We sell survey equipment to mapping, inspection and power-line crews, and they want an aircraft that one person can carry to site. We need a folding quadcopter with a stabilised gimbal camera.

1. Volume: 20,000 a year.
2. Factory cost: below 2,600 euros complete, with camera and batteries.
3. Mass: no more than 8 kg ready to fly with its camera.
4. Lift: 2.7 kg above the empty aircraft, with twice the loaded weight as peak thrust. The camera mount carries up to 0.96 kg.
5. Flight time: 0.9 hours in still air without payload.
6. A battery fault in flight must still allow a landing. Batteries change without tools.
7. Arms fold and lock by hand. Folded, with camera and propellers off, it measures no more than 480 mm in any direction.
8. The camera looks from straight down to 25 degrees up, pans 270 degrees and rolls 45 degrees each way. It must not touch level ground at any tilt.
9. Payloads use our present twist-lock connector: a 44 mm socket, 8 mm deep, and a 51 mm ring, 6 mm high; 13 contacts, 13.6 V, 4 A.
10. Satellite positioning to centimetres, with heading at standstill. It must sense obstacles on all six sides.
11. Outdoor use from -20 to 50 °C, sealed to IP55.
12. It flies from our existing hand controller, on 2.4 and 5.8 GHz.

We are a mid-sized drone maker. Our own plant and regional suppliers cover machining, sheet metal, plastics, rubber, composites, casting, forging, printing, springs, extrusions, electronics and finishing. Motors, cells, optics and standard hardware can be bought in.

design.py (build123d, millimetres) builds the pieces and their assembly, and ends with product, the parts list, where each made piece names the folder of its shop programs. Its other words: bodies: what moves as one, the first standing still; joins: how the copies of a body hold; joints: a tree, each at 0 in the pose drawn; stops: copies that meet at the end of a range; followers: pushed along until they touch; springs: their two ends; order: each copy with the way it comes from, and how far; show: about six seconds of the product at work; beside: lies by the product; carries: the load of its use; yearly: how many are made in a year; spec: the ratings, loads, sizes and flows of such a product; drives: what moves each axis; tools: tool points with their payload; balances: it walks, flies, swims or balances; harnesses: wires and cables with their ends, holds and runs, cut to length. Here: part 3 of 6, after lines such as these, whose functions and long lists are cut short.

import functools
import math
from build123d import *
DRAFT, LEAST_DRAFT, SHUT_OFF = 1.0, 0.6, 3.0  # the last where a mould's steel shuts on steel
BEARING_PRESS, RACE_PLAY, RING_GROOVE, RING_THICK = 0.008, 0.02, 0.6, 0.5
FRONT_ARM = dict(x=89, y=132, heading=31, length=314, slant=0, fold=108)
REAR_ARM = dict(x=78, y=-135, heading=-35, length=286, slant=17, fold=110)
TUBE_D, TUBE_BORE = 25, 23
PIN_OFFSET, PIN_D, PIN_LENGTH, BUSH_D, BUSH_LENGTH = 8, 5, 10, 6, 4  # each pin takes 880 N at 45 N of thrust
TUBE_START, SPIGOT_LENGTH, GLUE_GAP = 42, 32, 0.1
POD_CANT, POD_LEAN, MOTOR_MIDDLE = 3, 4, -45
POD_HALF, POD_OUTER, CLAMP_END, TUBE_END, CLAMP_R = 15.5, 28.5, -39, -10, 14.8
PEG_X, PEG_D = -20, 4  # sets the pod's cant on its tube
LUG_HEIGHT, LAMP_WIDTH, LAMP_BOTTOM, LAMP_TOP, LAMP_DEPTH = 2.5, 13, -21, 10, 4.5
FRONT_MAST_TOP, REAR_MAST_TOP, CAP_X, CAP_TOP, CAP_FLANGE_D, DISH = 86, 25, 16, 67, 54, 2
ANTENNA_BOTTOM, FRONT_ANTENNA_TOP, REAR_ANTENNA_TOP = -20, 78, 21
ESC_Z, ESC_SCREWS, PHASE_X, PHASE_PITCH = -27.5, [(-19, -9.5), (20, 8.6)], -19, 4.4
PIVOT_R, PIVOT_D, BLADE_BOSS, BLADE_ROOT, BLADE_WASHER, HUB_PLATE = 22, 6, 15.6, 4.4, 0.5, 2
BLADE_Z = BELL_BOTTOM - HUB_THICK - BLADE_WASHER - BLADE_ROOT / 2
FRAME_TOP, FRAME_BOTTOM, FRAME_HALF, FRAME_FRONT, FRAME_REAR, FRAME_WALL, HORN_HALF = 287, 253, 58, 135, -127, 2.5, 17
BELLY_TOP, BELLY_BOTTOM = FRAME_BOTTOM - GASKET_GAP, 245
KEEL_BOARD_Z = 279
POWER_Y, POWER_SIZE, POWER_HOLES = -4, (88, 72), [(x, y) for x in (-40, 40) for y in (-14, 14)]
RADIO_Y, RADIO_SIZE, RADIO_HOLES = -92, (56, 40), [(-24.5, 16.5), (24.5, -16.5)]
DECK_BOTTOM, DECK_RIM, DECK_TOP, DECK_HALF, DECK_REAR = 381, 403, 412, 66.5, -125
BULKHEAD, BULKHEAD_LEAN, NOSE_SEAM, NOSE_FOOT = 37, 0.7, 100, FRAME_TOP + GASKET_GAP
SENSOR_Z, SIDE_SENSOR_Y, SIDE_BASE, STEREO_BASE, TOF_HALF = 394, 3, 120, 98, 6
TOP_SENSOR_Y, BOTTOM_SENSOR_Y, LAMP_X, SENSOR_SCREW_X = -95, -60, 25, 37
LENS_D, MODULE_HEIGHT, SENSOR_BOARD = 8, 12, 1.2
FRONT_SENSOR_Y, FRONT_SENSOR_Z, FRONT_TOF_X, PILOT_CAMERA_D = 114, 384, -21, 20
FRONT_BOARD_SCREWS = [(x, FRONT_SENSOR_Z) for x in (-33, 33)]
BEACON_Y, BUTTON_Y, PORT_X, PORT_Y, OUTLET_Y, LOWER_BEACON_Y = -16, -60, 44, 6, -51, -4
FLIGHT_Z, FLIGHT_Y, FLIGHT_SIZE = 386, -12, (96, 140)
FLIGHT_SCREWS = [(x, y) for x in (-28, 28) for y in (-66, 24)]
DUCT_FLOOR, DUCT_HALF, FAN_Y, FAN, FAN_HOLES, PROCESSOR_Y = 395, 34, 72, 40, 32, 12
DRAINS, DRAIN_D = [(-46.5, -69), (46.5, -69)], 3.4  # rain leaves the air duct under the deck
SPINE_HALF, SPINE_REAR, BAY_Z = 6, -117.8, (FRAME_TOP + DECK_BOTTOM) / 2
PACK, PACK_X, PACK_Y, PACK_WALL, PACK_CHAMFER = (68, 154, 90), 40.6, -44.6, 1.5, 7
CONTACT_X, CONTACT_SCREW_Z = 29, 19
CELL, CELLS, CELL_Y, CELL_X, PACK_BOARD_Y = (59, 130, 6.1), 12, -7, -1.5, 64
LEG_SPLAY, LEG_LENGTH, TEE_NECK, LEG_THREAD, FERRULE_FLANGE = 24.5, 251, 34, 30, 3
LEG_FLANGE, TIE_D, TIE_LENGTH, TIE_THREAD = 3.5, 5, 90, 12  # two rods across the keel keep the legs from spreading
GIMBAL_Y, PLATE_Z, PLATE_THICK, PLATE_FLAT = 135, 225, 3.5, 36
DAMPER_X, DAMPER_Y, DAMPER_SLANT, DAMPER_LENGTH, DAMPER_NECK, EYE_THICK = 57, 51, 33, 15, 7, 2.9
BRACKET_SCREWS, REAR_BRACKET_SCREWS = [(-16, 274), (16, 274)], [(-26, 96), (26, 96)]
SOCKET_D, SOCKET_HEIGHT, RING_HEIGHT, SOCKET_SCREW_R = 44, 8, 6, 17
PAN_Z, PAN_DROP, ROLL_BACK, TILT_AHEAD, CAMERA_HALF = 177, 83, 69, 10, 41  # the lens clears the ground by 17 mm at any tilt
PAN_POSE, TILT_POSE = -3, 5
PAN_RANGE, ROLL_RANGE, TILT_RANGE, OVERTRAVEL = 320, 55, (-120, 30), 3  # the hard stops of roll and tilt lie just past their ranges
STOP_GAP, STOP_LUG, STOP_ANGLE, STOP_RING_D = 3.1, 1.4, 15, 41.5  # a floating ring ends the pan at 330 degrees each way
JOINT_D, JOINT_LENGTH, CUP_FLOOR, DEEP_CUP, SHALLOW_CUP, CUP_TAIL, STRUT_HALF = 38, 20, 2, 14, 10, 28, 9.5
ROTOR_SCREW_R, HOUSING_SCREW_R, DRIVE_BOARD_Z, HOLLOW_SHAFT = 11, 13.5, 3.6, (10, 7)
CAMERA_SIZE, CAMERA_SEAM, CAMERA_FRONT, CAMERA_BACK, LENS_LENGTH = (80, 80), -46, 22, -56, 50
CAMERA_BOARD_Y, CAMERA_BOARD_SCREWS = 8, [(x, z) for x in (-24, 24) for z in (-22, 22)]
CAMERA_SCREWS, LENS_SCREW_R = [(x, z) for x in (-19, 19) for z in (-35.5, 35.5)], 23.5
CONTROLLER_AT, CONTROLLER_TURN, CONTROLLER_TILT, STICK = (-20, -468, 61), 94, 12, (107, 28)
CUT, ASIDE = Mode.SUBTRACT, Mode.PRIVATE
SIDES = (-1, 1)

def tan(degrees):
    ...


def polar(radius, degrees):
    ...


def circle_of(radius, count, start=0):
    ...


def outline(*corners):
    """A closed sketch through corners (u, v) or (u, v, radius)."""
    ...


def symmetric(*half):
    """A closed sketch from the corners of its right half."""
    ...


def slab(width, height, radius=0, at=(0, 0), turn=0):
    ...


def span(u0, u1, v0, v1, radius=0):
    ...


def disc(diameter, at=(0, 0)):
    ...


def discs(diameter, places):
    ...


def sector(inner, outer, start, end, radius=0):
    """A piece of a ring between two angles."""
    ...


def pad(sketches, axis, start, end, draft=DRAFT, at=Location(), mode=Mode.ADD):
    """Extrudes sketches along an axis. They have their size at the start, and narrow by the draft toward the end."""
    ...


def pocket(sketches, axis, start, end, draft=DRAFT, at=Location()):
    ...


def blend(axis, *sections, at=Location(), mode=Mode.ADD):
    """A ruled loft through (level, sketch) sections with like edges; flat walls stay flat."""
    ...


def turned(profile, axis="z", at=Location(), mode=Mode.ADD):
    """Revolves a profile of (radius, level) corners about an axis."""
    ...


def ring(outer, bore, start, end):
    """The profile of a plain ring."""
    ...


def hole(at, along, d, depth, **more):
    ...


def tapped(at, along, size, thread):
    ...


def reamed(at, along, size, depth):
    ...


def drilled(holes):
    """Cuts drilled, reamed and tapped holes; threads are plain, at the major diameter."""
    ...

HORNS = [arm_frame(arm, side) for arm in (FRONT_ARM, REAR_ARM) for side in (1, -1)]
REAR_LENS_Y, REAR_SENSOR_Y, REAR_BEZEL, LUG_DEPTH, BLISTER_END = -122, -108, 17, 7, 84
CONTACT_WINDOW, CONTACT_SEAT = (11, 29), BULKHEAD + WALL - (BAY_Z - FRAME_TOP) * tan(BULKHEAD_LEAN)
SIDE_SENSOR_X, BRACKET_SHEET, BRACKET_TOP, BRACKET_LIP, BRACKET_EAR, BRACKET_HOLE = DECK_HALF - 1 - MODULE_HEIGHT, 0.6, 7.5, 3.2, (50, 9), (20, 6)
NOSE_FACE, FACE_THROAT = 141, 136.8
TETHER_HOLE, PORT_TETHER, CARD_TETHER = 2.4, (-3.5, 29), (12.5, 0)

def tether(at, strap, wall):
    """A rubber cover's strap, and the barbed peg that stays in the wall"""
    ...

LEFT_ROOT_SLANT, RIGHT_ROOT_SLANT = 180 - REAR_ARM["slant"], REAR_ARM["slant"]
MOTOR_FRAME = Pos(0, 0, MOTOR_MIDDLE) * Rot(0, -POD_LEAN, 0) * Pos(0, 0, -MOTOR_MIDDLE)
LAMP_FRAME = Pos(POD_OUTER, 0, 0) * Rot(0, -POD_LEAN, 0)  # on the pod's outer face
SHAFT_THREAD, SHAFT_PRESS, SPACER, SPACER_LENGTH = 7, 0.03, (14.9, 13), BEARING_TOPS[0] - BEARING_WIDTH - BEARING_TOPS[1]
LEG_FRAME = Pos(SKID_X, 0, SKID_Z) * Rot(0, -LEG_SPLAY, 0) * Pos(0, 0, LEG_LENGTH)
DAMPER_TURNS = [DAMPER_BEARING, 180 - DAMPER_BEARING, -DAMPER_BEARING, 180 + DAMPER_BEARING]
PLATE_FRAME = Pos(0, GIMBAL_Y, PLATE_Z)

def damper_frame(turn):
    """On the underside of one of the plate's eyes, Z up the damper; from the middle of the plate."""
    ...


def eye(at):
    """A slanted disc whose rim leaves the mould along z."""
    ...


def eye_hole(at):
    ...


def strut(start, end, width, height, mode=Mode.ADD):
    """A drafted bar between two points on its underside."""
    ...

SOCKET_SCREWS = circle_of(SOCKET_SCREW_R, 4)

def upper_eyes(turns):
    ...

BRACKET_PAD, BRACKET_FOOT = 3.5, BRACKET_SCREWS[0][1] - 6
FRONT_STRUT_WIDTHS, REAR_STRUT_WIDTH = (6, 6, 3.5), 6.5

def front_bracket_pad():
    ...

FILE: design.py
def front_bracket_struts():
    """Start and end of the two legs, and of the bar between them."""
    legs = [(Vector(s * 23.5, FRAME_FRONT + 2, BRACKET_FOOT), (at * Pos(-5.6, s * -0.5, 0)).position) for s, at in zip((1, -1), upper_eyes(DAMPER_TURNS[:2]))]
    return legs + [tuple(a + (b - a) * 0.6 for a, b in legs)]


def front_bracket_holes():
    return [eye_hole(at) for at in upper_eyes(DAMPER_TURNS[:2])] + [hole((x, FRAME_FRONT, z), (0, 1, 0), 3.2, BRACKET_PAD + 1) for x, z in BRACKET_SCREWS]


def make_front_gimbal_bracket(machined=True):
    with BuildPart() as bracket:
        pad(front_bracket_pad(), "z", BRACKET_FOOT - 1, BRACKET_FOOT + 11, LEAST_DRAFT)
        for (start, end), width in zip(front_bracket_struts(), FRONT_STRUT_WIDTHS):
            strut(start, end, width, 4.5)
        for at in upper_eyes(DAMPER_TURNS[:2]):
            eye(at)
        if machined:
            drilled(front_bracket_holes())
    return bracket.part


REAR_BRACKET_Z = BELLY_BOTTOM - BRACKET_PAD


def rear_bracket_pad():
    x, y = REAR_BRACKET_SCREWS[1]
    return slab(2 * x + 17, 10, 2, (0, y))


def rear_bracket_struts():
    x, y = REAR_BRACKET_SCREWS[1]
    return [(Vector(s * (x + 5.5), y - 1.5, REAR_BRACKET_Z - 0.2), (at * Pos(-5.6, s * -1.5, 0)).position) for s, at in zip((1, -1), upper_eyes(DAMPER_TURNS[2:]))]


def rear_bracket_holes():
    return [eye_hole(at) for at in upper_eyes(DAMPER_TURNS[2:])]


def make_rear_gimbal_bracket(machined=True):
    with BuildPart() as bracket:
        pad(rear_bracket_pad(), "z", REAR_BRACKET_Z, BELLY_BOTTOM, 3)
        for start, end in rear_bracket_struts():
            strut(start, end, REAR_STRUT_WIDTH, BRACKET_PAD - 0.1)
        for at in upper_eyes(DAMPER_TURNS[2:]):
            eye(at)
        pocket(discs(3.6, REAR_BRACKET_SCREWS), "z", BELLY_BOTTOM, REAR_BRACKET_Z, 3)
        if machined:
            drilled(rear_bracket_holes())
    return bracket.part


def make_damper():
    """A hollow rubber ball that buttons into an eye at each end."""
    neck, low, high = DAMPER_NECK / 2, EYE_THICK, EYE_THICK + DAMPER_LENGTH
    top, middle = high + EYE_THICK, (low + high) / 2
    with BuildPart() as damper:
        turned([(1.8, -2), (4, -2), (5, -1), (5, 0), (neck, 0), (neck, low), (4.6, low), (4.6, low + 1.5), (8.6, middle, 6), (4.6, high - 1.5), (4.6, high), (neck, high),
                (neck, top), (5, top), (5, top + 1), (4, top + 2), (1.8, top + 2), (1.8, high - 1.5), (6.2, middle, 4), (1.8, low + 1.5)])
    return damper.part


# ---------------------------------------------------------------- gimbal joints: origin on the output face, Z into the joint
ROTOR_FLANGE, JOINT_BEARING, JOINT_BEARINGS, JOINT_STATOR_BORE = 2.2, (10, 15, 4), (3.2, 13.2), 17.4
JOINT_SPACER = JOINT_BEARINGS[1] - JOINT_BEARINGS[0] - JOINT_BEARING[2]
JOINT_RING, JOINT_RING_Z, JOINT_WEB, JOINT_STATOR_Z = (33.6, 31.6), 0.8, JOINT_LENGTH - 3.5, 6.5
JOINT_STATOR_D, JOINT_STACK, SHAFT_RING, SHAFT_RING_Z = 28, 7, (11.4, 9.4), JOINT_BEARINGS[1] + JOINT_BEARING[2]
ENCODER_D, ENCODER_LENGTH = 14, 4  # the magnet stands in the hole of the cup's floor, close under the angle chip
PHASE_WAY, PHASE_HOLE = (0, -12.6), 4.6  # the motor's leads
ROTOR_SCREWS, HOUSING_SCREWS = circle_of(ROTOR_SCREW_R, 3, 90), [polar(HOUSING_SCREW_R, angle) for angle in (90, 237, 303)]
# A spigot centres each hub and a dowel and a diamond pin each housing; the idler slides on its shaft and takes up the fork's width
JOINT_SPIGOT, DOWEL, DOWELS, IDLER_FLOAT, BORE_CHAMFER = (9, 1.5), (2, 5), circle_of(HOUSING_SCREW_R, 2), 0.4, 0.4
SKIRT_GAP, SKIRT_NOTCH, JOINT_LUG = 0.5, 2.1, 1.8  # a lug of the next link runs in a notch of the roll and tilt housings
NOTCH_MIDDLE, NOTCH_ANGLE = 270 + sum(TILT_RANGE) / 2, TILT_RANGE[1] - TILT_RANGE[0] + 2 * OVERTRAVEL + STOP_ANGLE


def joint_housing_holes():
    return [tapped((x, y, JOINT_LENGTH), (0, 0, -1), 2, 4.4) for x, y in HOUSING_SCREWS] + [reamed((x, y, JOINT_LENGTH), (0, 0, -1), DOWEL[0], 4.5) for x, y in DOWELS]


def hub_seat_holes(at):
    """In the link that a joint's hub is screwed to."""
    inward = -at.z_axis.direction
    return [reamed(at.position, inward, JOINT_SPIGOT[0], 4.5)] + [tapped((at * Pos(x, y)).position, inward, 2, 5.4) for x, y in ROTOR_SCREWS]


def dowel_holes(cup=Location()):
    return [reamed((cup * Pos(x, y, CUP_FLOOR)).position, -cup.z_axis.direction, DOWEL[0], CUP_FLOOR + 1) for x, y in DOWELS]


def stop_lug(middle, angle=STOP_ANGLE, thickness=1.2):
    return sector(JOINT_D / 2 - 1.25, JOINT_D / 2 - 1.25 + thickness, middle - angle / 2, middle + angle / 2)


def joint_housing(machined, rim, lug, lug_end):
    """A joint's fixed half. Its skirt ends at the rim, and a stop lug goes on from there."""
    r, seat, tube, shoulder = JOINT_D / 2, (JOINT_BEARING[1] - BEARING_PRESS) / 2, JOINT_STATOR_BORE / 2 - 0.03, JOINT_STATOR_Z + JOINT_STACK
    bore = ([(seat + 0.3, JOINT_LENGTH), (seat, JOINT_LENGTH - 0.3), (seat, JOINT_BEARINGS[0]), (6.5, JOINT_BEARINGS[0])] if machined
            else [(seat - 0.25, JOINT_LENGTH), (seat - 0.7, JOINT_BEARINGS[0] + 0.6), (6.5, JOINT_BEARINGS[0] + 0.6)])
    with BuildPart() as housing:
        turned([(r, rim), (r - 0.3, JOINT_LENGTH - 0.4), (r - 1, JOINT_LENGTH), *bore, (6.45, ROTOR_FLANGE + 0.3), (tube - 0.16, ROTOR_FLANGE + 0.3), (tube, shoulder),
                (tube + 0.5, shoulder), (tube + 0.6, JOINT_WEB, 0.8), (r - 1.7, JOINT_WEB, 0.8), (r - 1.3, rim)])
        pad(lug, "z", rim, lug_end, 2)
        pocket(disc(PHASE_HOLE + 0.3, PHASE_WAY), "z", JOINT_LENGTH, JOINT_WEB, 3)
        if machined:
            drilled(joint_housing_holes())
    return housing.part


def make_gimbal_motor_housing(machined=True):
    return joint_housing(machined, SKIRT_NOTCH, stop_lug(NOTCH_MIDDLE - 180, 360 - NOTCH_ANGLE), SKIRT_GAP)


def make_pan_motor_housing(machined=True):
    return joint_housing(machined, STOP_GAP, stop_lug(270), STOP_GAP - STOP_LUG)


def make_pan_stop_ring():
    """The pan arm's lug takes its tooth along, until that meets the housing's lug"""
    r = JOINT_D / 2
    with BuildPart() as stop:
        turned([(r + 0.2, 0), (STOP_RING_D / 2, 0), (STOP_RING_D / 2 - 0.2, 5), (r + 0.3, 5)])
        pad(sector(r - 1.5, r + 0.6, 90 - STOP_ANGLE / 2, 90 + STOP_ANGLE / 2), "z", 0, STOP_GAP - 0.25, 0)
    return stop.part


def joint_rotor_holes():
    return [hole((x, y, 0), (0, 0, 1), 2.2, ROTOR_FLANGE + 0.5) for x, y in ROTOR_SCREWS]


JOINT_SHAFT_END = JOINT_LENGTH - 0.2


def joint_rotor_profile():
    """From the shaft's end down to the output face."""
    shaft, end, seat = (HOLLOW_SHAFT[0] - RACE_PLAY) / 2, JOINT_SHAFT_END, JOINT_RING[1] / 2 - 0.03
    return [(shaft - 0.3, end), (shaft, end - 0.3), (shaft, JOINT_BEARINGS[0]), (shaft + 0.7, JOINT_BEARINGS[0]), (shaft + 0.7, ROTOR_FLANGE),
            (seat - 0.3, ROTOR_FLANGE), (seat, ROTOR_FLANGE - 0.3), (seat, JOINT_RING_Z), (17, JOINT_RING_Z), (17, 0)]


def joint_spigot_profile():
    """From the output face to the spigot's end."""
    r, length = JOINT_SPIGOT[0] / 2 - 0.01, JOINT_SPIGOT[1]
    return [(r, 0), (r, 0.3 - length), (r - 0.3, -length)]


def make_gimbal_motor_hub():
    bore, end, start = HOLLOW_SHAFT[1] / 2, JOINT_SHAFT_END, -JOINT_SPIGOT[1]
    with BuildPart() as hub:
        turned([(bore, end - BORE_CHAMFER), (bore + BORE_CHAMFER, end), *joint_rotor_profile(), *joint_spigot_profile(), (bore + BORE_CHAMFER, start), (bore, start + BORE_CHAMFER)])
        turned(ring(*SHAFT_RING, SHAFT_RING_Z, SHAFT_RING_Z + RING_GROOVE), mode=CUT)
        drilled(joint_rotor_holes())
    return hub.part


def make_gimbal_bearing_spacer():
    with BuildPart() as spacer:
        turned(ring(*SPACER, 0, JOINT_SPACER))
    return spacer.part


ROLL_WEIGHT = (22, 9)


def make_roll_weight():
    """In the idler's cup, against the weight of the tilt motor"""
    with BuildPart() as weight:
        pad(disc(ROLL_WEIGHT[0]), "z", 0, ROLL_WEIGHT[1], 0)
    return weight.part


def keyhole(inset=0.0):
    """A cup's outline, with the tail through which the wires reach the strut, along -v."""
    with BuildSketch(mode=ASIDE) as sketch:
        Circle(JOINT_D / 2 - inset)
        add(span(inset - 8.6, 8.6 - inset, inset - CUP_TAIL, 0))
        fillet(sketch.vertices().filter_by(lambda v: v.Y < -5), 2)
    return sketch.face()


CUP_WALL, CAP_THICK, CUP_STOCK = 1.6, 1.2, 0.7


def cup_body(at, depth, machined=True):
    """As cast, a floor that no slide reaches has a roof of stock, which is milled flat."""
    pad(keyhole(), "z", 0, depth, 1.2, at)
    if not machined:
        roof = pad(symmetric((JOINT_D / 2 + 1, 0), (JOINT_D / 2 + 1, -0.25), (0.5, -CUP_STOCK)), "y", -CUP_TAIL - 1, JOINT_D, 0, at, ASIDE)
        add(roof & pad(keyhole(), "z", 0, -CUP_STOCK - 0.2, 4, at, ASIDE))


def driver_openings():
    """Holes in the floor under a driver board: for the encoder, the motor's leads and the screws."""
    return [disc(17), disc(PHASE_HOLE + 0.6, PHASE_WAY), *discs(2.5, HOUSING_SCREWS)]


def cup_hollow(at, depth, driver):
    """A cup's inside. Its floor is screwed to a joint's hub, or to its housing, and then carries the driver board."""
    pocket(keyhole(CUP_WALL), "z", depth, CUP_FLOOR, 1.5, at)
    if driver:
        pad(discs(4.6, HOUSING_SCREWS), "z", CUP_FLOOR, DRIVE_BOARD_Z, 0, at)
    else:
        pad(discs(5, ROTOR_SCREWS), "z", CUP_FLOOR, 4.4, 3, at)
    pocket(driver_openings() if driver else disc(JOINT_SPIGOT[0] - 1), "z", DRIVE_BOARD_Z, -1, 2, at)


def facing(origin, z, y):
    return Plane(origin, x_dir=Vector(y).cross(Vector(z)), z_dir=z).location


# Frames on the gimbal's links, from where the pan and roll axes meet
PAN_JOINT = facing((0, 0, PAN_DROP), (0, 0, 1), (0, 1, 0))
ROLL_JOINT = facing((0, -ROLL_BACK, 0), (0, -1, 0), (0, 0, -1))
TILT_JOINTS = [facing((s * CAMERA_HALF, TILT_AHEAD, 0), (s, 0, 0), (0, 1, 0)) for s in (1, -1)]
CAMERA_SEATS = [facing((x, 0, 0), (x, 0, 0), (0, 1, 0)) for x in (CAMERA_HALF, IDLER_FLOAT - CAMERA_HALF)]  # from the camera's origin
PAN_CUP, ROLL_CUP = facing((0, 0, PAN_DROP), (0, 0, -1), (0, 1, 0)), ROLL_JOINT * Pos(0, 0, JOINT_LENGTH)
FORK_CUP, TILT_CUPS = facing((0, -ROLL_BACK, 0), (0, 1, 0), (-1, 0, 0)), [at * Pos(0, 0, JOINT_LENGTH) for at in TILT_JOINTS]
PAN_SEAT, FORK_SEAT = (cup * Rot(0, 180, 0) for cup in (PAN_CUP, FORK_CUP))
CHANNEL_START = 20.5


def pan_strut(inset=0.0, start=CHANNEL_START):
    """The pan arm's strut from the side, (y, z); with an inset, its cable channel."""
    start, end = (start, CHANNEL_START) if inset else (12, 12)
    top, under = PAN_DROP - 0.03 - inset, PAN_DROP - SHALLOW_CUP + 0.3 + inset
    front, back = -ROLL_BACK - JOINT_LENGTH - 0.4 - inset, -ROLL_BACK - JOINT_LENGTH - DEEP_CUP + 0.02 + inset
    return outline((-start, top, 1), (12 - ROLL_BACK + inset * 0.4, top, 14), (back, 43 - inset * 0.4, 14), (back, end, 1), (front, end, 1),
                   (front, 40 + inset * 0.4, 8), (19 - ROLL_BACK - inset * 0.4, under, 8), (-start, under, 1))


def pan_arm_holes():
    return hub_seat_holes(PAN_SEAT) + dowel_holes(ROLL_CUP)


def make_pan_arm(machined=True):
    with BuildPart() as arm:
        for s in SIDES:
            pad(pan_strut(), "x", 0, s * STRUT_HALF)
        cup_body(PAN_CUP, SHALLOW_CUP)
        turned([(0, 0), (STOP_RING_D / 2, 0), (STOP_RING_D / 2 - 0.05, 0.8), (JOINT_D / 2 - 0.5, 3), (0, 3)], at=PAN_CUP * Rot(0, 0, -90))  # carries the stop ring
        pad(stop_lug(270), "z", 0, STOP_LUG, 2, PAN_JOINT)
        cup_body(ROLL_CUP, DEEP_CUP, machined)
        pocket(pan_strut(1.6), "x", STRUT_HALF, 1.6 - STRUT_HALF, 1.2)
        cup_hollow(PAN_CUP, SHALLOW_CUP, False)
        cup_hollow(ROLL_CUP, DEEP_CUP, True)
        if machined:
            drilled(pan_arm_holes())
    return arm.part


COVER_START = CHANNEL_START + 0.7  # each cover's gate mark lies on this end, in the sealant and clear of the casting


def make_pan_arm_cover():
    with BuildPart() as cover:
        pad(pan_strut(1.64, COVER_START), "x", STRUT_HALF, STRUT_HALF - 1.5, 1.2)
    return cover.part


def fork_strut(inset=0.0, side=1, start=CHANNEL_START):
    """One side of the roll fork from above; with an inset, its cable channel."""
    start, end = (start, CHANNEL_START) if inset else (12, 12)
    back, front = -ROLL_BACK + 0.03 + inset, -ROLL_BACK + SHALLOW_CUP - 0.3 - inset
    inner, outer = CAMERA_HALF + JOINT_LENGTH + 1 + inset, CAMERA_HALF + JOINT_LENGTH + DEEP_CUP - 1.5 - inset
    corners = [(start, back, 1), (52 - inset * 0.4, back, 12), (outer, 22 - ROLL_BACK + inset * 0.4, 12), (outer, TILT_AHEAD - end, 1), (inner, TILT_AHEAD - end, 1),
               (inner, 25 - ROLL_BACK - inset * 0.4, 6), (47 + inset * 0.4, front, 6), (start, front, 1)]
    return outline(*[(side * x, y, r) for x, y, r in corners])


def fork_holes():
    return hub_seat_holes(FORK_SEAT) + [dowel for cup in TILT_CUPS for dowel in dowel_holes(cup)]


FORK_GATE = (0, SHALLOW_CUP / 2 - ROLL_BACK, -JOINT_D / 2)


def make_roll_fork(machined=True):
    with BuildPart() as fork:
        for s in SIDES:
            pad([fork_strut(0, side) for side in SIDES], "z", 0, s * STRUT_HALF)
        cup_body(FORK_CUP, SHALLOW_CUP)
        pad(disc(6, FORK_GATE[:2]), "z", FORK_GATE[2] + 1, FORK_GATE[2], 10)  # a flat for the gate
        pad(stop_lug(NOTCH_MIDDLE, NOTCH_ANGLE - 2 * (ROLL_RANGE + OVERTRAVEL)), "z", 0, JOINT_LUG, 2, ROLL_JOINT)
        for at in TILT_CUPS:
            cup_body(at, DEEP_CUP, machined)
        pocket([fork_strut(1.6, side) for side in SIDES], "z", -STRUT_HALF, STRUT_HALF - 1.6, 1.2)
        cup_hollow(FORK_CUP, SHALLOW_CUP, False)
        for at in TILT_CUPS:
            cup_hollow(at, DEEP_CUP, True)
        if machined:
            drilled(fork_holes())
    return fork.part


def make_fork_cover():
    with BuildPart() as cover:
        pad(fork_strut(1.67, start=COVER_START), "z", -0.75, 0.75, 0)
    return cover.part


def make_gimbal_cap():
    """Closes a cup; origin on the cup's rim."""
    with BuildPart() as cap:
        pad(keyhole(0.3), "z", 0, CAP_THICK, 30)
        pad(keyhole(CUP_WALL + 0.04), "z", 0, -1.2, 1.5)
        pocket(keyhole(CUP_WALL + 1.1), "z", -1.2, 0)
    return cap.part


HEAD_Z = PAN_Z + JOINT_LENGTH
HEAD_DEPTH = PLATE_Z - SOCKET_HEIGHT - RING_HEIGHT - HEAD_Z
HEAD_SCREWS, PAYLOAD_RING_D = circle_of(23, 3, 90), 51


def make_gimbal_head(machined=True):
    """Holds the pan motor and its driver under the payload ring."""
    with BuildPart() as head:
        pad(disc(JOINT_D), "z", HEAD_DEPTH, 0)
        pad([slab(11, 6, 2.9, polar(20.3, a), a) for a in range(90, 360, 120)], "z", HEAD_DEPTH, HEAD_DEPTH - 2, 3)
        pocket(disc(JOINT_D - 2 * CUP_WALL), "z", HEAD_DEPTH, CUP_FLOOR, 1.5)
        pad(discs(4.6, HOUSING_SCREWS), "z", CUP_FLOOR, DRIVE_BOARD_Z, 0)
        pocket(driver_openings(), "z", DRIVE_BOARD_Z, 0, 2)
        pocket(discs(2.5, HEAD_SCREWS), "z", HEAD_DEPTH, HEAD_DEPTH - 2, 3)
        if machined:
            drilled(dowel_holes())
    return head.part


# ---------------------------------------------------------------- camera: origin on the tilt axis, the lens along Y
def camera_section(inset=0.0):
    x, z, c = CAMERA_SIZE[0] / 2 - inset, CAMERA_SIZE[1] / 2 - inset, 15 - inset * 0.55
    return symmetric((x - c, z, 4), (x, z - c, 4), (x, c - z, 4), (x - c, -z, 4))


CAMERA_WALL, CAMERA_SHOULDER, LENS_MOUNT = 1.6, 14, 3
CAMERA_TAPER = (CAMERA_SHOULDER - CAMERA_SEAM) * tan(DRAFT)
CARD_SLOT, CARD_Y, BALANCE_WEIGHT = (14, 4, 1), CAMERA_BOARD_Y - 2.4, (60, 56, 4, 10)
CARD_DOOR = Pos(0, CARD_Y, (CARD_Y - CAMERA_SEAM) * tan(DRAFT) - CAMERA_SIZE[1] / 2) * Rot(180 + DRAFT, 0, 0)
LENS_SCREWS = circle_of(LENS_SCREW_R, 3, 90)


def camera_holes():
    back = [tapped((x, CAMERA_SEAM, z), (0, 1, 0), 2, 5) for x, z in CAMERA_SCREWS]
    board = [tapped((x, CAMERA_BOARD_Y, z), (0, 1, 0), 2, 5.5) for x, z in CAMERA_BOARD_SCREWS]
    return back + board + [h for at in CAMERA_SEATS for h in hub_seat_holes(at)]


def tilt_hub_holes(at, mode=CUT):
    return pad(disc(JOINT_SPIGOT[0] - 1), "z", 0, -4, 2, at, mode)


def card_slot(mode=CUT):
    bottom = -CAMERA_SIZE[1] / 2
    return pad([slab(*CARD_SLOT, (0, CARD_Y)), disc(TETHER_HOLE, (CARD_TETHER[0], CARD_Y))], "z", bottom, bottom + 3, mode=mode)


def make_camera_body(machined=True):
    face = CAMERA_FRONT - LENS_MOUNT
    with BuildPart() as body:
        blend("y", (CAMERA_SEAM, camera_section()), (CAMERA_SHOULDER, camera_section(CAMERA_TAPER)), (face, camera_section(6)))
        pad(disc(56), "y", face, CAMERA_FRONT, 5)
        for at in CAMERA_SEATS:
            pad(disc(27.6), "z", -2.2, 0, 10, at)
        pad(stop_lug(270, thickness=1.6), "z", -2.2, JOINT_LUG, 1.5, CAMERA_SEATS[0])
        blend("y", (CAMERA_SEAM, camera_section(CAMERA_WALL)), (CAMERA_SHOULDER - 0.6, camera_section(CAMERA_WALL + CAMERA_TAPER)), (face - CAMERA_WALL, camera_section(6.8)), mode=CUT)
        inside = blend("y", (CAMERA_SEAM, camera_section(0.8)), (CAMERA_SHOULDER - 0.3, camera_section(0.8 + CAMERA_TAPER)), (face - 0.8, camera_section(6.4)), mode=ASIDE)
        ribs = pad([slab(6.2, 9, 2.6, (x, z + math.copysign(1.3, z))) for x, z in CAMERA_SCREWS], "y", face, CAMERA_SEAM, 0.8, mode=ASIDE)
        add([rib & inside for rib in ribs.solids()])
        pad(discs(5.6, CAMERA_BOARD_SCREWS), "y", face - 1, CAMERA_BOARD_Y, 2)
        pocket([disc(40), *discs(2.7, LENS_SCREWS)], "y", CAMERA_FRONT, face - CAMERA_WALL, 2)
        for at in CAMERA_SEATS:
            tilt_hub_holes(at)
        card_slot()
        if machined:
            drilled(camera_holes())
    return body.part


def make_card_cover():
    width, height, radius = CARD_SLOT
    with BuildPart() as cover:
        pad(slab(width + 4, height + 3, radius + 1), "z", 0, 1, 15)
        pad(slab(width + 0.3, height + 0.3, radius), "z", 0, -CAMERA_WALL, 0)
        pad(slab(width + 1, height + 1, radius + 0.5), "z", -CAMERA_WALL, -CAMERA_WALL - 0.9, 35)
        pocket(slab(width - 2.2, height - 2.2, 0.5), "z", -CAMERA_WALL - 0.9, 0)
        pad(span(-width / 2 - 5, -width / 2, -2.5, 2.5, 1), "z", 0, 0.9, 5)
        pad(slab(1.6, 4.4, 0.5, (-width / 2 - 3.8, 0)), "z", 0.9, 3, 5)  # lift tab
        tether(CARD_TETHER, span(width / 2, CARD_TETHER[0] + 2.2, -2.2, 2.2, 1.5), CAMERA_WALL)
    return cover.part


def make_balance_weight():
    """Behind the tilt axis, against the weight of the lens"""
    width, height, thickness, radius = BALANCE_WEIGHT
    with BuildPart() as weight:
        pad(slab(width, height, radius), "z", 0, thickness, 0)
    return weight.part


def make_camera_back():
    with BuildPart() as back:
        blend("y", (CAMERA_SEAM, camera_section()), (CAMERA_SEAM - 4, camera_section(0.2)), (CAMERA_BACK, camera_section(6)))
        blend("y", (CAMERA_SEAM, camera_section(CAMERA_WALL)), (CAMERA_SEAM - 3.4, camera_section(CAMERA_WALL + 0.2)), (CAMERA_BACK + CAMERA_WALL, camera_section(6.7)), mode=CUT)
        add([solid & blend("y", (CAMERA_SEAM, camera_section(0.8)), (CAMERA_SEAM - 3.7, camera_section(1)), (CAMERA_BACK + 0.8, camera_section(6.3)), mode=ASIDE)
             for solid in pad(discs(7.8, CAMERA_SCREWS), "y", CAMERA_BACK, CAMERA_SEAM, 2, mode=ASIDE).solids()])
        pad([slab(2, 44, 0.9, (x, 0)) for x in range(-24, 25, 6)], "y", CAMERA_BACK, CAMERA_BACK - 1.5, 5)  # cooling ribs
        pocket(discs(4.8, CAMERA_SCREWS), "y", CAMERA_BACK, CAMERA_SEAM - 2, 2)
        pocket(discs(2.5, CAMERA_SCREWS), "y", CAMERA_SEAM - 2, CAMERA_SEAM, 2)
    return back.part

# ---------------------------------------------------------------- circuit boards, bare
def board(shape, thickness, holes=(), hole_d=2.4, opening=None):
    with BuildPart() as laminate:
        pad(shape, "z", 0, thickness, 0)
        if holes:
            pocket(discs(hole_d, holes) + ([disc(opening)] if opening else []), "z", 0, thickness, 0)
    return laminate.part


SENSOR_HOLES, SENSOR_MARGIN, SENSOR_WIDTH = [(s * SENSOR_SCREW_X, 0) for s in SIDES], 9, 13
ANTENNA_WIDTH, ANTENNA_FEED, DRIVE_BOARD, PACK_BOARD_X, CARD_TONGUE = 14, 13, 1.0, (-31.5, 28), 36
# The nets on each kind of plug, from pin 1
ARM_LINK, IMU_LINK, PACK_LINK = "DRIVE_CANH DRIVE_CANL THROTTLE +3V3 LOCK GND", "+5V IMU_TX IMU_RX GND", "CANH CANL WAKE SEATED"
GIMBAL_LINK, LIVE_LINK = "+13V6 " * 4 + "PAY_CANH PAY_CANL PPS LIVE_P LIVE_N" + " GND" * 4, "LIVE_P LIVE_N GND PPS"
FLIGHT_LINK = "+12V +12V +5V +5V WAKE CANH CANL DRIVE_CANH DRIVE_CANL GND GND GND GND"
RADIO_LINK, SENSOR_LINK = "+5V CANH CANL DOWN_P DOWN_N GND", "+5V GND VIDEO_P VIDEO_N SCL SDA SYNC"
LAMP_LINK, FRONT_LINK, KEYPAD_LINK = SENSOR_LINK + " LAMP", SENSOR_LINK + " PILOT_P PILOT_N", "GND KEY LED1 LED2 LED3 LED4"
SENSOR_LINKS = [SENSOR_LINK, SENSOR_LINK, LAMP_LINK, LAMP_LINK, SENSOR_LINK, FRONT_LINK]
PACK_VOLTS, ARM_AMPS = 44.8, 5.5  # hovering at the greatest take-off mass
PACK_AMPS, FEED_AMPS = 4 * ARM_AMPS + 2.5, 18  # one pack alone: landing the greatest take-off mass, and hovering with this camera
GIMBAL_MOTOR_AMPS, CAMERA_AMPS, SENSOR_AMPS, FLIGHT_AMPS, DECK_AMPS = 0.8, 0.7, 0.35, 1, 1.9
# Sockets, in the coordinates of their boards
ARM_PLUG_X, PACK_PLUG_X, ESC_SUPPLY_X, DRIVER_SOCKETS = 28, 10, 8, (0, 180)
AERIAL_SOCKETS, SATELLITE_SOCKETS = [(14, 16), (-14, 16), (23.5, 5), (-23.5, 5)], [(23.5, -4), (-23.5, -4)]
LINK_MODULE, LINK_MODULE_AT = (16, 11, 2.5), (-8, 6.3)
RISER_Y, RISER_X = 62, (1, 18, 30)  # from the power board, the radio and the inertial module
SENSOR_SOCKETS = [(28, 66), (-28, 66), (30, -62), (-16, RISER_Y), (-30, -62), (-4, 66)]


def flight_net(net, k):
    """What the flight board calls a net of the k-th sensor board."""
    name, *pole = net.split("_")
    if net == "+5V":  # behind its own fuse
        return f"+5V_S{k + 1}"
    return "_".join([f"{name}{k + 1}", *pole]) if name in ("VIDEO", "SCL", "SDA", "LAMP") else net


def make_speed_controller_board():
    return board(span(-22.5, 27, -12.5, 12.5, 4.5), 1.6, ESC_SCREWS, 2.2)


def make_front_antenna_board():
    return board(span(-ANTENNA_WIDTH / 2, ANTENNA_WIDTH / 2, ANTENNA_BOTTOM, FRONT_ANTENNA_TOP, 1), 1.0)


def make_rear_antenna_board():
    return board(span(-ANTENNA_WIDTH / 2, ANTENNA_WIDTH / 2, ANTENNA_BOTTOM, REAR_ANTENNA_TOP, 1), 1.0)


def make_power_board():
    return board(slab(*POWER_SIZE, 3), 1.6, POWER_HOLES)


def make_radio_board():
    return board(slab(*RADIO_SIZE, 2), 1.6, RADIO_HOLES)


def make_flight_board():
    x, y, notch_x, notch_y = FLIGHT_SIZE[0] / 2, FLIGHT_SIZE[1] / 2, DRAINS[1][0] - 5.5, DRAINS[1][1] - FLIGHT_Y + 5.5
    return board(symmetric((notch_x, -y, 3), (notch_x, notch_y, 3), (x, notch_y, 3), (x, y, 3)), 1.6, [(x, y - FLIGHT_Y) for x, y in FLIGHT_SCREWS])


CELL_TAB_X, CELL_TAB, TAB_SLOT = 22.5, (8, 0.4), (9.4, 1)


def make_battery_board():
    """The cells' tabs come through plated slots, and are soldered on its open face."""
    with BuildPart() as laminate:
        add(board(span(*PACK_BOARD_X, -41.3, 41.3, 2), 1.6))
        with BuildSketch():
            with Locations((CELL_X, 0)), GridLocations(2 * CELL_TAB_X, CELL[2], 2, CELLS):
                SlotOverall(*TAB_SLOT)
        extrude(amount=1.6, mode=CUT)
    return laminate.part


def make_side_sensor_board():
    return board(slab(SIDE_BASE + SENSOR_MARGIN, SENSOR_WIDTH, 2), SENSOR_BOARD)


def make_rear_sensor_board():
    return board(slab(STEREO_BASE + SENSOR_MARGIN, SENSOR_WIDTH, 2), SENSOR_BOARD)


def make_lamp_and_sensor_board():
    return board(slab(STEREO_BASE + SENSOR_MARGIN, SENSOR_WIDTH, 2), SENSOR_BOARD, SENSOR_HOLES)


def make_front_sensor_board():
    return board(slab(STEREO_BASE + SENSOR_MARGIN, 21, 4), SENSOR_BOARD, [(x, 0) for x, _ in FRONT_BOARD_SCREWS])


def make_gimbal_driver_board():
    return board(disc(33.6), DRIVE_BOARD, HOUSING_SCREWS, 2.2, 8)


def make_camera_board():
    return board(symmetric((29, 27, 4), (29, -27, 4), (9, -27, 1.5), (9, -CARD_TONGUE, 1.5)), 1.6, CAMERA_BOARD_SCREWS, 2.2)


# ---------------------------------------------------------------- bought parts
HEADS = {("ISO4762", 2): (3.8, 2, 1.5), ("ISO7380", 2.5): (4.7, 1.4, 1.5), ("ISO7380", 3): (5.7, 1.65, 2), ("TAPPING", 2.2): (4.2, 1.8, 1.5), ("TAPPING", 2.9): (5.5, 2.4, 2)}


def make_screw(size):
    standard, thread = size.split()
    d, length = map(float, thread.lstrip("M").split("x"))
    across_head, height, key = HEADS[standard, d]
    r = across_head / 2
    crown = [(r, height - 0.2), (r - 0.2, height)] if standard == "ISO4762" else [(r, height * 0.2), (r * 0.85, height * 0.6), (r * 0.5, height)]
    tip = [(0.2, -length), (d / 2, 0.8 * d - length)] if standard == "TAPPING" else [(d * 0.38, -length), (d / 2, d * 0.12 - length)]
    with BuildPart() as screw:
        turned([(0, -length), *tip, (d / 2, 0), (r, 0), *crown, (0, height)])
        pocket(outline(*circle_of(key / math.sqrt(3), 6)), "z", height, height * 0.4, 0)
    return screw.part


def make_ring(outer, bore, length):
    """Tubes, washers, bushes, bearing rings and round magnets."""
    with BuildPart() as part:
        turned(ring(outer, bore, 0, length))
    return part.part


def make_retaining_ring(outer, bore):
    with BuildPart() as clip:
        pad(sector(bore / 2, outer / 2, 12, 348), "z", 0, RING_THICK, 0)
    return clip.part


def tube_length(arm):
    return arm["length"] + TUBE_END - TUBE_START


def make_arm_tube(arm):
    """Origin at the pod."""
    with BuildPart() as tube:
        turned(ring(TUBE_D, TUBE_BORE, TUBE_END - tube_length(arm), TUBE_END), "x", Rot(90, 0, 0))
        pocket(disc(PEG_D, (PEG_X, 0)), "z", 0, -TUBE_D, 0)
    return tube.part


def make_hinge_pin():
    """Its upper half is grooved, and grips the root."""
    r = PIN_D / 2
    with BuildPart() as pin:
        turned([(0, 0), (r - 0.5, 0), (r, 0.5), (r, PIN_LENGTH * 0.55), (r + 0.04, PIN_LENGTH * 0.6), (r + 0.04, PIN_LENGTH - 0.5), (r - 0.5, PIN_LENGTH), (0, PIN_LENGTH)])
    return pin.part


def make_dowel(diameter, length):
    r = diameter / 2
    with BuildPart() as dowel:
        turned([(0, 0), (r - 0.1, 0), (r, 0.35), (r, length - 0.35), (r - 0.1, length), (0, length)])
    return dowel.part


def make_diamond_pin(diameter, length):
    """Its head is relieved toward the round dowel, so that the holes' distance may be 0.09 off"""
    diamond = symmetric((0.25, -diameter / 2), (0.7, 0), (0.25, diameter / 2)) & disc(diameter - 0.06)
    with BuildPart() as pin:
        add(make_dowel(diameter, length))
        pocket(disc(2 * diameter) - diamond, "z", length, length - CUP_FLOOR, 0)
    return pin.part


def make_tie_rod():
    with BuildPart() as rod:
        pad(disc(TIE_D), "x", -TIE_LENGTH / 2, TIE_LENGTH / 2, 0)
        for s in SIDES:
            pocket(disc(3), "x", s * TIE_LENGTH / 2, s * (TIE_LENGTH / 2 - TIE_THREAD), 0)
    return rod.part


def make_o_ring(bore, cord):
    with BuildPart() as seal:
        Torus((bore + cord) / 2, cord / 2)
    return seal.part


def make_block(width, length, height, radius=0):
    with BuildPart() as block:
        pad(slab(width, length, radius), "z", 0, height, 0)
    return block.part


def make_stator(outer, bore, stack, slots, overhang):
    """A wound stator, its laminations from z = 0 up"""
    r, yoke = outer / 2, max(outer * 0.29, bore / 2 + 1.1)
    pitch = 2 * math.pi / slots
    tooth = symmetric((pitch * yoke * 0.42, yoke - 0.3), (pitch * r * 0.44, r - 0.9))
    with BuildPart() as stator:
        turned(ring(2 * yoke, bore, 0, stack))
        pad([Rot(0, 0, 360 * k / slots) * tooth for k in range(slots)], "z", -overhang, stack + overhang, 0)  # coils
        pad([sector(r - 1.1, r, 360 * (k - 0.4) / slots + 90, 360 * (k + 0.4) / slots + 90) for k in range(slots)], "z", 0, stack, 0)  # pole shoes
    return stator.part


def make_magnet_ring(outer, wall, length, bore, magnets, start):
    """A steel ring with its magnets"""
    with BuildPart() as rotor:
        turned(ring(outer, outer - 2 * wall, 0, length))
        pad([sector(bore / 2, outer / 2 - wall + 0.1, 360 * (k - 0.42) / magnets, 360 * (k + 0.42) / magnets) for k in range(magnets)], "z", start, length - 0.5, 0)
    return rotor.part


FET_HEIGHT = 1.0


LENS_SEAL, PILOT_SEAL = (6.5, 1.2, 1.15), (18, 1.5, 2)  # O-rings: bore, cord, distance from the lens's front


def seal_groove(seal, length, at=(0, 0)):
    bore, cord, back = seal
    turned(ring(bore + 2 * cord, bore, length - back - 0.65 * cord, length - back + 0.65 * cord), at=Pos(*at), mode=CUT)


def make_camera_module(diameter, length, seal=None):
    r = diameter / 2
    with BuildPart() as module:
        turned([(0, 0), (r, 0), (r, length - 0.3), (r - 0.3, length), (r * 0.75, length), (r * 0.6, length - r * 0.2), (0, length - r * 0.08)])
        if seal:
            seal_groove(seal, length)
    return module.part


def make_rangefinder(length):
    eyes = [(s * TOF_HALF, 0) for s in SIDES]
    with BuildPart() as module:
        pad(slab(2 * TOF_HALF + LENS_D + 1, LENS_D + 1, 1), "z", 0, 4, 0)
        pad(discs(LENS_D, eyes), "z", 4, length, 0)
        pocket(discs(LENS_D - 2.2, eyes), "z", length, length - 0.3, 0)
        for at in eyes:
            seal_groove(LENS_SEAL, length, at)
    return module.part


FAN_LUG = 3


def make_fan():
    corners = [(x * FAN_HOLES / 2, y * FAN_HOLES / 2) for x in SIDES for y in SIDES]
    with BuildPart() as fan:
        pad(slab(FAN, FAN, 3), "z", 0, FAN_LUG, 0)
        pad(disc(FAN - 0.4), "z", FAN_LUG, 9, 0)
        pocket([disc(FAN - 2.6), *discs(2.4, corners)], "z", 0, 9, 0)
        pad(disc(19), "z", 0, 8.5, 0)
        pad([slab(FAN - 2, 2.4, 0, (0, 0), turn) for turn in (0, 90)], "z", 0, 1.2, 0)
        for k in range(7):
            pad(slab(9, 0.8, 0, (0, 5), 35), "x", 8, 17.5, 0, Rot(0, 0, 360 * k / 7))
    return fan.part


CONTACT_FLANGE, BLADE_DEPTH, MINUS_Z, PLUS_Z = 4, 8, -9.5, 9.5  # the poles lie alike in a pack and in its contact block
PACK_FRONT = PACK_Y + PACK[1] / 2


def contact_pins(play=0.0):
    """Two power pins, the thicker one plus, with four data pins between them."""
    return [disc(4.5 + play, (0, MINUS_Z)), disc(5.5 + play, (0, PLUS_Z))] + discs(1 + play, [(x, z) for x in (-1.3, 1.3) for z in (-1.5, 1.5)])


def make_battery_contact_block():
    """Origin on its seat inside the bulkhead"""
    nose = PACK_FRONT + 0.3 - CONTACT_SEAT
    with BuildPart() as block:
        pad(slab(17, 2 * CONTACT_SCREW_Z + 8, 2), "y", 0, CONTACT_FLANGE, 0)
        pad(slab(CONTACT_WINDOW[0] - 0.6, CONTACT_WINDOW[1] - 0.6, 3), "y", CONTACT_FLANGE + 3, nose, 0)
        pad(contact_pins(), "y", nose, nose - BLADE_DEPTH, 0)
        pocket(discs(2, [(0, s * CONTACT_SCREW_Z) for s in SIDES]), "y", 0, CONTACT_FLANGE, 0)
    return block.part


def make_battery_socket():
    with BuildPart() as socket:
        pad(slab(CONTACT_WINDOW[0] - 0.7, CONTACT_WINDOW[1] - 0.3, 0.6), "y", 0, PACK_BOARD_Y + 1.6 - PACK[1] / 2, 0)
        pocket(contact_pins(0.6), "y", 0, -BLADE_DEPTH - 1, 0)
    return socket.part


def make_cell():
    with BuildPart() as cell:
        pad(slab(CELL[0], CELL[2], 1.5), "y", -CELL[1] / 2, CELL[1] / 2, 0)
        pad([slab(*CELL_TAB, 0, (s * CELL_TAB_X, (TAB_SLOT[1] - CELL_TAB[1]) / 2)) for s in SIDES], "y", CELL[1] / 2, PACK_BOARD_Y + 2.8 - CELL_Y, 0)
    return cell.part


HEATER_X, HEATER_TAIL_Z = CELL_X - CELL[0] / 2, CELL[2]


def make_cell_heater():
    """A foil on the cells' edges, with two tails to the board"""
    tails = lambda width: [span(HEATER_X - 0.3, HEATER_X + width, s * HEATER_TAIL_Z - 1, s * HEATER_TAIL_Z + 1) for s in SIDES]
    with BuildPart() as foil:
        pad(slab(CELL[1] - 6, (CELLS - 1) * CELL[2], 2, (CELL_Y, 0)), "x", HEATER_X, HEATER_X - 0.3, 0)
        pad(tails(0), "y", CELL_Y, PACK_BOARD_Y, 0)
        pad(tails(3.2), "y", PACK_BOARD_Y - 0.3, PACK_BOARD_Y, 0)
    return foil.part


def make_charge_keypad():
    with BuildPart() as keypad:
        pad(slab(24, 7, 2), "y", 0, -0.6, 0)
        pad([disc(4.5, (-8, 0))] + [slab(1.6, 3.6, 0, (x, 0)) for x in (-2, 1.6, 5.2, 8.8)], "y", -0.6, -1, 0)
        pad(slab(4.6, 2.6), "y", 0, 4, 0)
    return keypad.part


def make_grommet(hole_d, bore, wall):
    r = hole_d / 2
    with BuildPart() as grommet:
        turned([(bore / 2, -1.5), (r + 1.5, -1.5, 0.8), (r + 1.5, 0), (r, 0), (r, wall), (r + 1.5, wall), (r + 1.5, wall + 1.5, 0.8), (bore / 2, wall + 1.5)])
    return grommet.part


LOOP_WIRE = 1


def make_safety_loop():
    """Through a damper and round both its eyes, it catches the payload if the rubber tears"""
    top = 2 * EYE_THICK + DAMPER_LENGTH + 2 + LOOP_WIRE / 2
    path = (Plane.XZ * span(-0.9, 12, -7, top, 3)).outer_wire()
    with BuildPart() as loop:
        sweep(Plane(path @ 0, z_dir=path % 0) * disc(LOOP_WIRE), path)
        pad(disc(2.8, (12, 0)), "z", 5, 11, 0)  # ferrule
    return loop.part


def make_payload_socket():
    with BuildPart() as socket:
        turned([(0, -SOCKET_HEIGHT), (SOCKET_D / 2, -SOCKET_HEIGHT), (SOCKET_D / 2, 0), (9.5, 0), (9.5, PLATE_THICK + 6, 2), (0, PLATE_THICK + 6)])
        pad(slab(9, 5, 2, (0, -SOCKET_HEIGHT / 2)), "y", SOCKET_D / 2 - 2, SOCKET_D / 2 + 2.5, 0)  # release key
        pocket(discs(2.5, SOCKET_SCREWS), "z", 0, -6, 0)
    return socket.part


def make_payload_ring():
    with BuildPart() as lock:
        pad(disc(PAYLOAD_RING_D), "z", 0, RING_HEIGHT, 0)
        pocket(discs(2.4, circle_of(PAYLOAD_RING_D / 2 + 0.6, 24, 7.5)), "z", 1, RING_HEIGHT, 0)  # grip
        pocket(discs(2, HEAD_SCREWS), "z", 0, 5, 0)
    return lock.part


SLIP_RING_D, SLIP_RING_SPLIT, SLIP_RING_WELL, SLIP_RING_TOP = 6.5, 2, (5.6, 2.5), JOINT_LENGTH + DRIVE_BOARD_Z + DRIVE_BOARD


def make_slip_ring_case():
    """Hangs from the pan driver board into the hollow shaft"""
    top = SLIP_RING_TOP
    with BuildPart() as case:
        pad(disc(SLIP_RING_D), "z", SLIP_RING_SPLIT + 0.05, top, 0)
        pad(disc(7.9), "z", top - DRIVE_BOARD, top, 0)
        pocket(disc(SLIP_RING_WELL[0]), "z", top, top - SLIP_RING_WELL[1], 0)
    return case.part


def make_slip_ring_rotor():
    with BuildPart() as rotor:
        pad(disc(HOLLOW_SHAFT[1] - 0.06), "z", 0, SLIP_RING_SPLIT, 0)
    return rotor.part


LENS_CONTACTS, LENS_CONTACT_Z = (11, 2.2, CAMERA_FRONT - CAMERA_BOARD_Y), 17.5


def make_camera_lens():
    end = LENS_LENGTH
    with BuildPart() as lens:
        turned([(0, 0), (26, 0), (26, 10), (26.6, 10.5), (26.6, 22), (26, 22.5), (26, end - 17), (27.5, end - 16), (27.5, end - 14), (27, end - 14), (27.5, end), (26, end),
                (22, end - 8), (18, end - 8), (15, end - 11), (0, end - 9)], "y")
        pocket(discs(2, LENS_SCREWS), "y", 0, 5, 0)
    return lens.part


SCREEN, SCREEN_Y, CONTROLLER_HINGE, GRIP_DEPTH, GRIP_ROUND = (172, 110), 27, (118, 78, -40), -54.7, 18


def make_controller_body():
    """Origin in the middle of its face, Y toward the antennas."""
    plan = symmetric((136, 66, 24), (133, -68, 26))
    with BuildPart() as body:
        pad(plan, "z", 0, -44, 0)
        fillet(body.edges().group_by(Axis.Z)[-1], 11)
        fillet(body.edges().group_by(Axis.Z)[0], 21)
        pad(slab(SCREEN[0] + 4, SCREEN[1] + 4, 5, (0, SCREEN_Y)), "z", 1, -28, 8)
        for s in SIDES:
            grip = pad(span(s * 80, s * 131, -52, 62, 22), "z", -15, GRIP_DEPTH, 0, mode=ASIDE)
            add(grip.fillet(GRIP_ROUND, grip.edges().group_by(Axis.Z)[0]))
            turned([(0, 0), (16, 0), (14.5, 2), (10, 2.4), (6, 5), (0, 5)], at=Pos(s * STICK[0], STICK[1]))
            pad(discs(8, [(s * 96, y) for y in (2, -9, -20)]) + [disc(10, (s * 117, -12)), disc(13, (s * 104, -42))], "z", 0, 1.8, 10)  # keys
            pad(slab(20, 9, 3, (s * 108, -14)), "y", 62, 68, 0)  # shoulder key
            pad(disc(15, CONTROLLER_HINGE[1:]), "x", s * (CONTROLLER_HINGE[0] - 22), s * (CONTROLLER_HINGE[0] - 7), 0)
            pad(span(45, CONTROLLER_HINGE[1], -45, -35), "x", s * (CONTROLLER_HINGE[0] - 22), s * (CONTROLLER_HINGE[0] - 7), 0)
        pocket(slab(*SCREEN, 3, (0, SCREEN_Y)), "z", 1, 0, 0)
    return body.part


def make_controller_stick():
    with BuildPart() as stick:
        turned([(0, 0), (2, 0), (2, 8), (4, 10), (4, 16, 1), (0, 16)])
    return stick.part


def make_controller_antenna():
    with BuildPart() as antenna:
        pad(disc(15), "x", -7, 7, 0)
        blend("z", (0, slab(12, 8, 3)), (25, slab(17, 8, 3.5)), (125, slab(16, 6.5, 3)))
    return antenna.part


# ---------------------------------------------------------------- where the copies stand
FLIP = Rot(180, 0, 0)
ARM_NAMES = ["front right", "front left", "rear right", "rear left"]
ARMS = [FRONT_ARM, FRONT_ARM, REAR_ARM, REAR_ARM]
HINGES = [at * Rot(roll, 0, 0) for at, roll in zip(HORNS, (180, 0, -RIGHT_ROOT_SLANT, -LEFT_ROOT_SLANT))]
HANDS = (1, -1, -1, 1)  # 1 turns anticlockwise seen from above
PODS = [at * Pos(arm["length"], 0, 0) * Rot(hand * POD_CANT, 0, 0) for at, arm, hand in zip(HORNS, ARMS, HANDS)]
MOTORS = [at * MOTOR_FRAME for at in PODS]
HUB_POSE, BLADE_POSE = (65, 82, 15, 25), ((0, -3), (-5, 7), (-31, -10), (-20, 0))
ROTORS = [at * Rot(0, 0, turn) for at, turn in zip(MOTORS, HUB_POSE)]
BLADE_PIVOTS = [[at * Rot(0, 0, 180 * k) * Pos(PIVOT_R, 0, BLADE_Z) * Rot(0, 0, turn) for k, turn in enumerate(turns)] for at, turns in zip(ROTORS, BLADE_POSE)]
ALL_PIVOTS = [at for pair in BLADE_PIVOTS for at in pair]
ANTENNAS = [at * LAMP_FRAME * facing((-LAMP_DEPTH, 0, 0), (-1, 0, 0), (0, 0, 1)) for at in PODS]
DISHES = [at * Pos(CAP_X, 0, REAR_MAST_TOP) for at in PODS[2:]]
LEGS = [Rot(0, 0, turn) * LEG_FRAME for turn in (0, 180)]
SKIDS = [at * Pos(0, 0, -LEG_LENGTH) for at in LEGS]
PACK_TURNS = (0, 180)  # the left pack and its contact block both lie upside down
PACKS = [Pos(0, PACK_Y, BAY_Z) * Rot(0, turn, 0) * Pos(PACK_X, 0, 0) for turn in PACK_TURNS]
CONTACTS = [Pos(0, CONTACT_SEAT, BAY_Z) * Rot(BULKHEAD_LEAN, turn, 0) * Pos(CONTACT_X, 0, 0) for turn in PACK_TURNS]
LOCK = Pos(0, SPINE_REAR, BAY_Z)
DAMPERS = [PLATE_FRAME * damper_frame(turn) for turn in DAMPER_TURNS]
GIMBAL = Pos(0, GIMBAL_Y, PAN_Z - PAN_DROP)
YOKE = GIMBAL * Rot(0, 0, PAN_POSE)
CAMERA = YOKE * Pos(0, TILT_AHEAD, 0) * Rot(TILT_POSE, 0, 0)
JOINT_HOUSINGS = [GIMBAL * PAN_JOINT, YOKE * ROLL_JOINT] + [YOKE * at for at in TILT_JOINTS]  # pan, roll, tilt and the tilt axis's idler
JOINT_HUBS = [YOKE * PAN_SEAT, YOKE * FORK_SEAT] + [CAMERA * at for at in CAMERA_SEATS]
DRIVERS = [at * Pos(0, 0, JOINT_LENGTH + DRIVE_BOARD_Z) for at in JOINT_HOUSINGS[:3]]
CONTROLLER = Pos(CONTROLLER_AT) * Rot(0, 0, CONTROLLER_TURN) * Rot(CONTROLLER_TILT, 0, 0)
POWER_BOARD, RADIO_BOARD = (Pos(0, y, KEEL_BOARD_Z) * Rot(0, 180, 0) for y in (POWER_Y, RADIO_Y))
FLIGHT_BOARD = Pos(0, FLIGHT_Y, FLIGHT_Z)
CAMERA_BOARD = CAMERA * facing((0, CAMERA_BOARD_Y, 0), (0, -1, 0), (0, 0, 1))
# Sensor boards by their outer faces: right, left, top, bottom, rear, front
SENSORS = [*(facing((s * SIDE_SENSOR_X, SIDE_SENSOR_Y, SENSOR_Z), (s, 0, 0), (0, 0, s)) for s in (1, -1)),
           Pos(0, TOP_SENSOR_Y, DECK_TOP - MODULE_HEIGHT), Pos(0, BOTTOM_SENSOR_Y, BELLY_BOTTOM + MODULE_HEIGHT) * Rot(0, 180, 0),
           facing((0, REAR_SENSOR_Y, SENSOR_Z), (0, -1, 0), (0, 0, -1)), facing((0, FRONT_SENSOR_Y, FRONT_SENSOR_Z), (0, 1, 0), (0, 0, -1))]
SENSOR_BOARDS = [at * Pos(0, 0, -SENSOR_BOARD) for at in SENSORS]
AFT, AHEAD, OUTWARD = Rot(90, 0, 0), Rot(-90, 0, 0), Rot(0, 90, 0)  # these turn +Z to -Y, +Y and +X


def pattern(frames, points, level, turn=Location()):
    return [at * Pos(x, y, level) * turn for at in frames for x, y in points]


def lifted(frames, level, turn=Location()):
    return pattern(frames, [(0, 0)], level, turn)


HERE = [Location()]
BEACONS = [Pos(0, BEACON_Y, DECK_TOP + 1), Pos(0, LOWER_BEACON_Y, BELLY_BOTTOM) * FLIP]
FRONT_TOF_LENGTH, PILOT_LENGTH = NOSE_FACE - FRONT_SENSOR_Y - 0.5, NOSE_FACE - FRONT_SENSOR_Y - 1
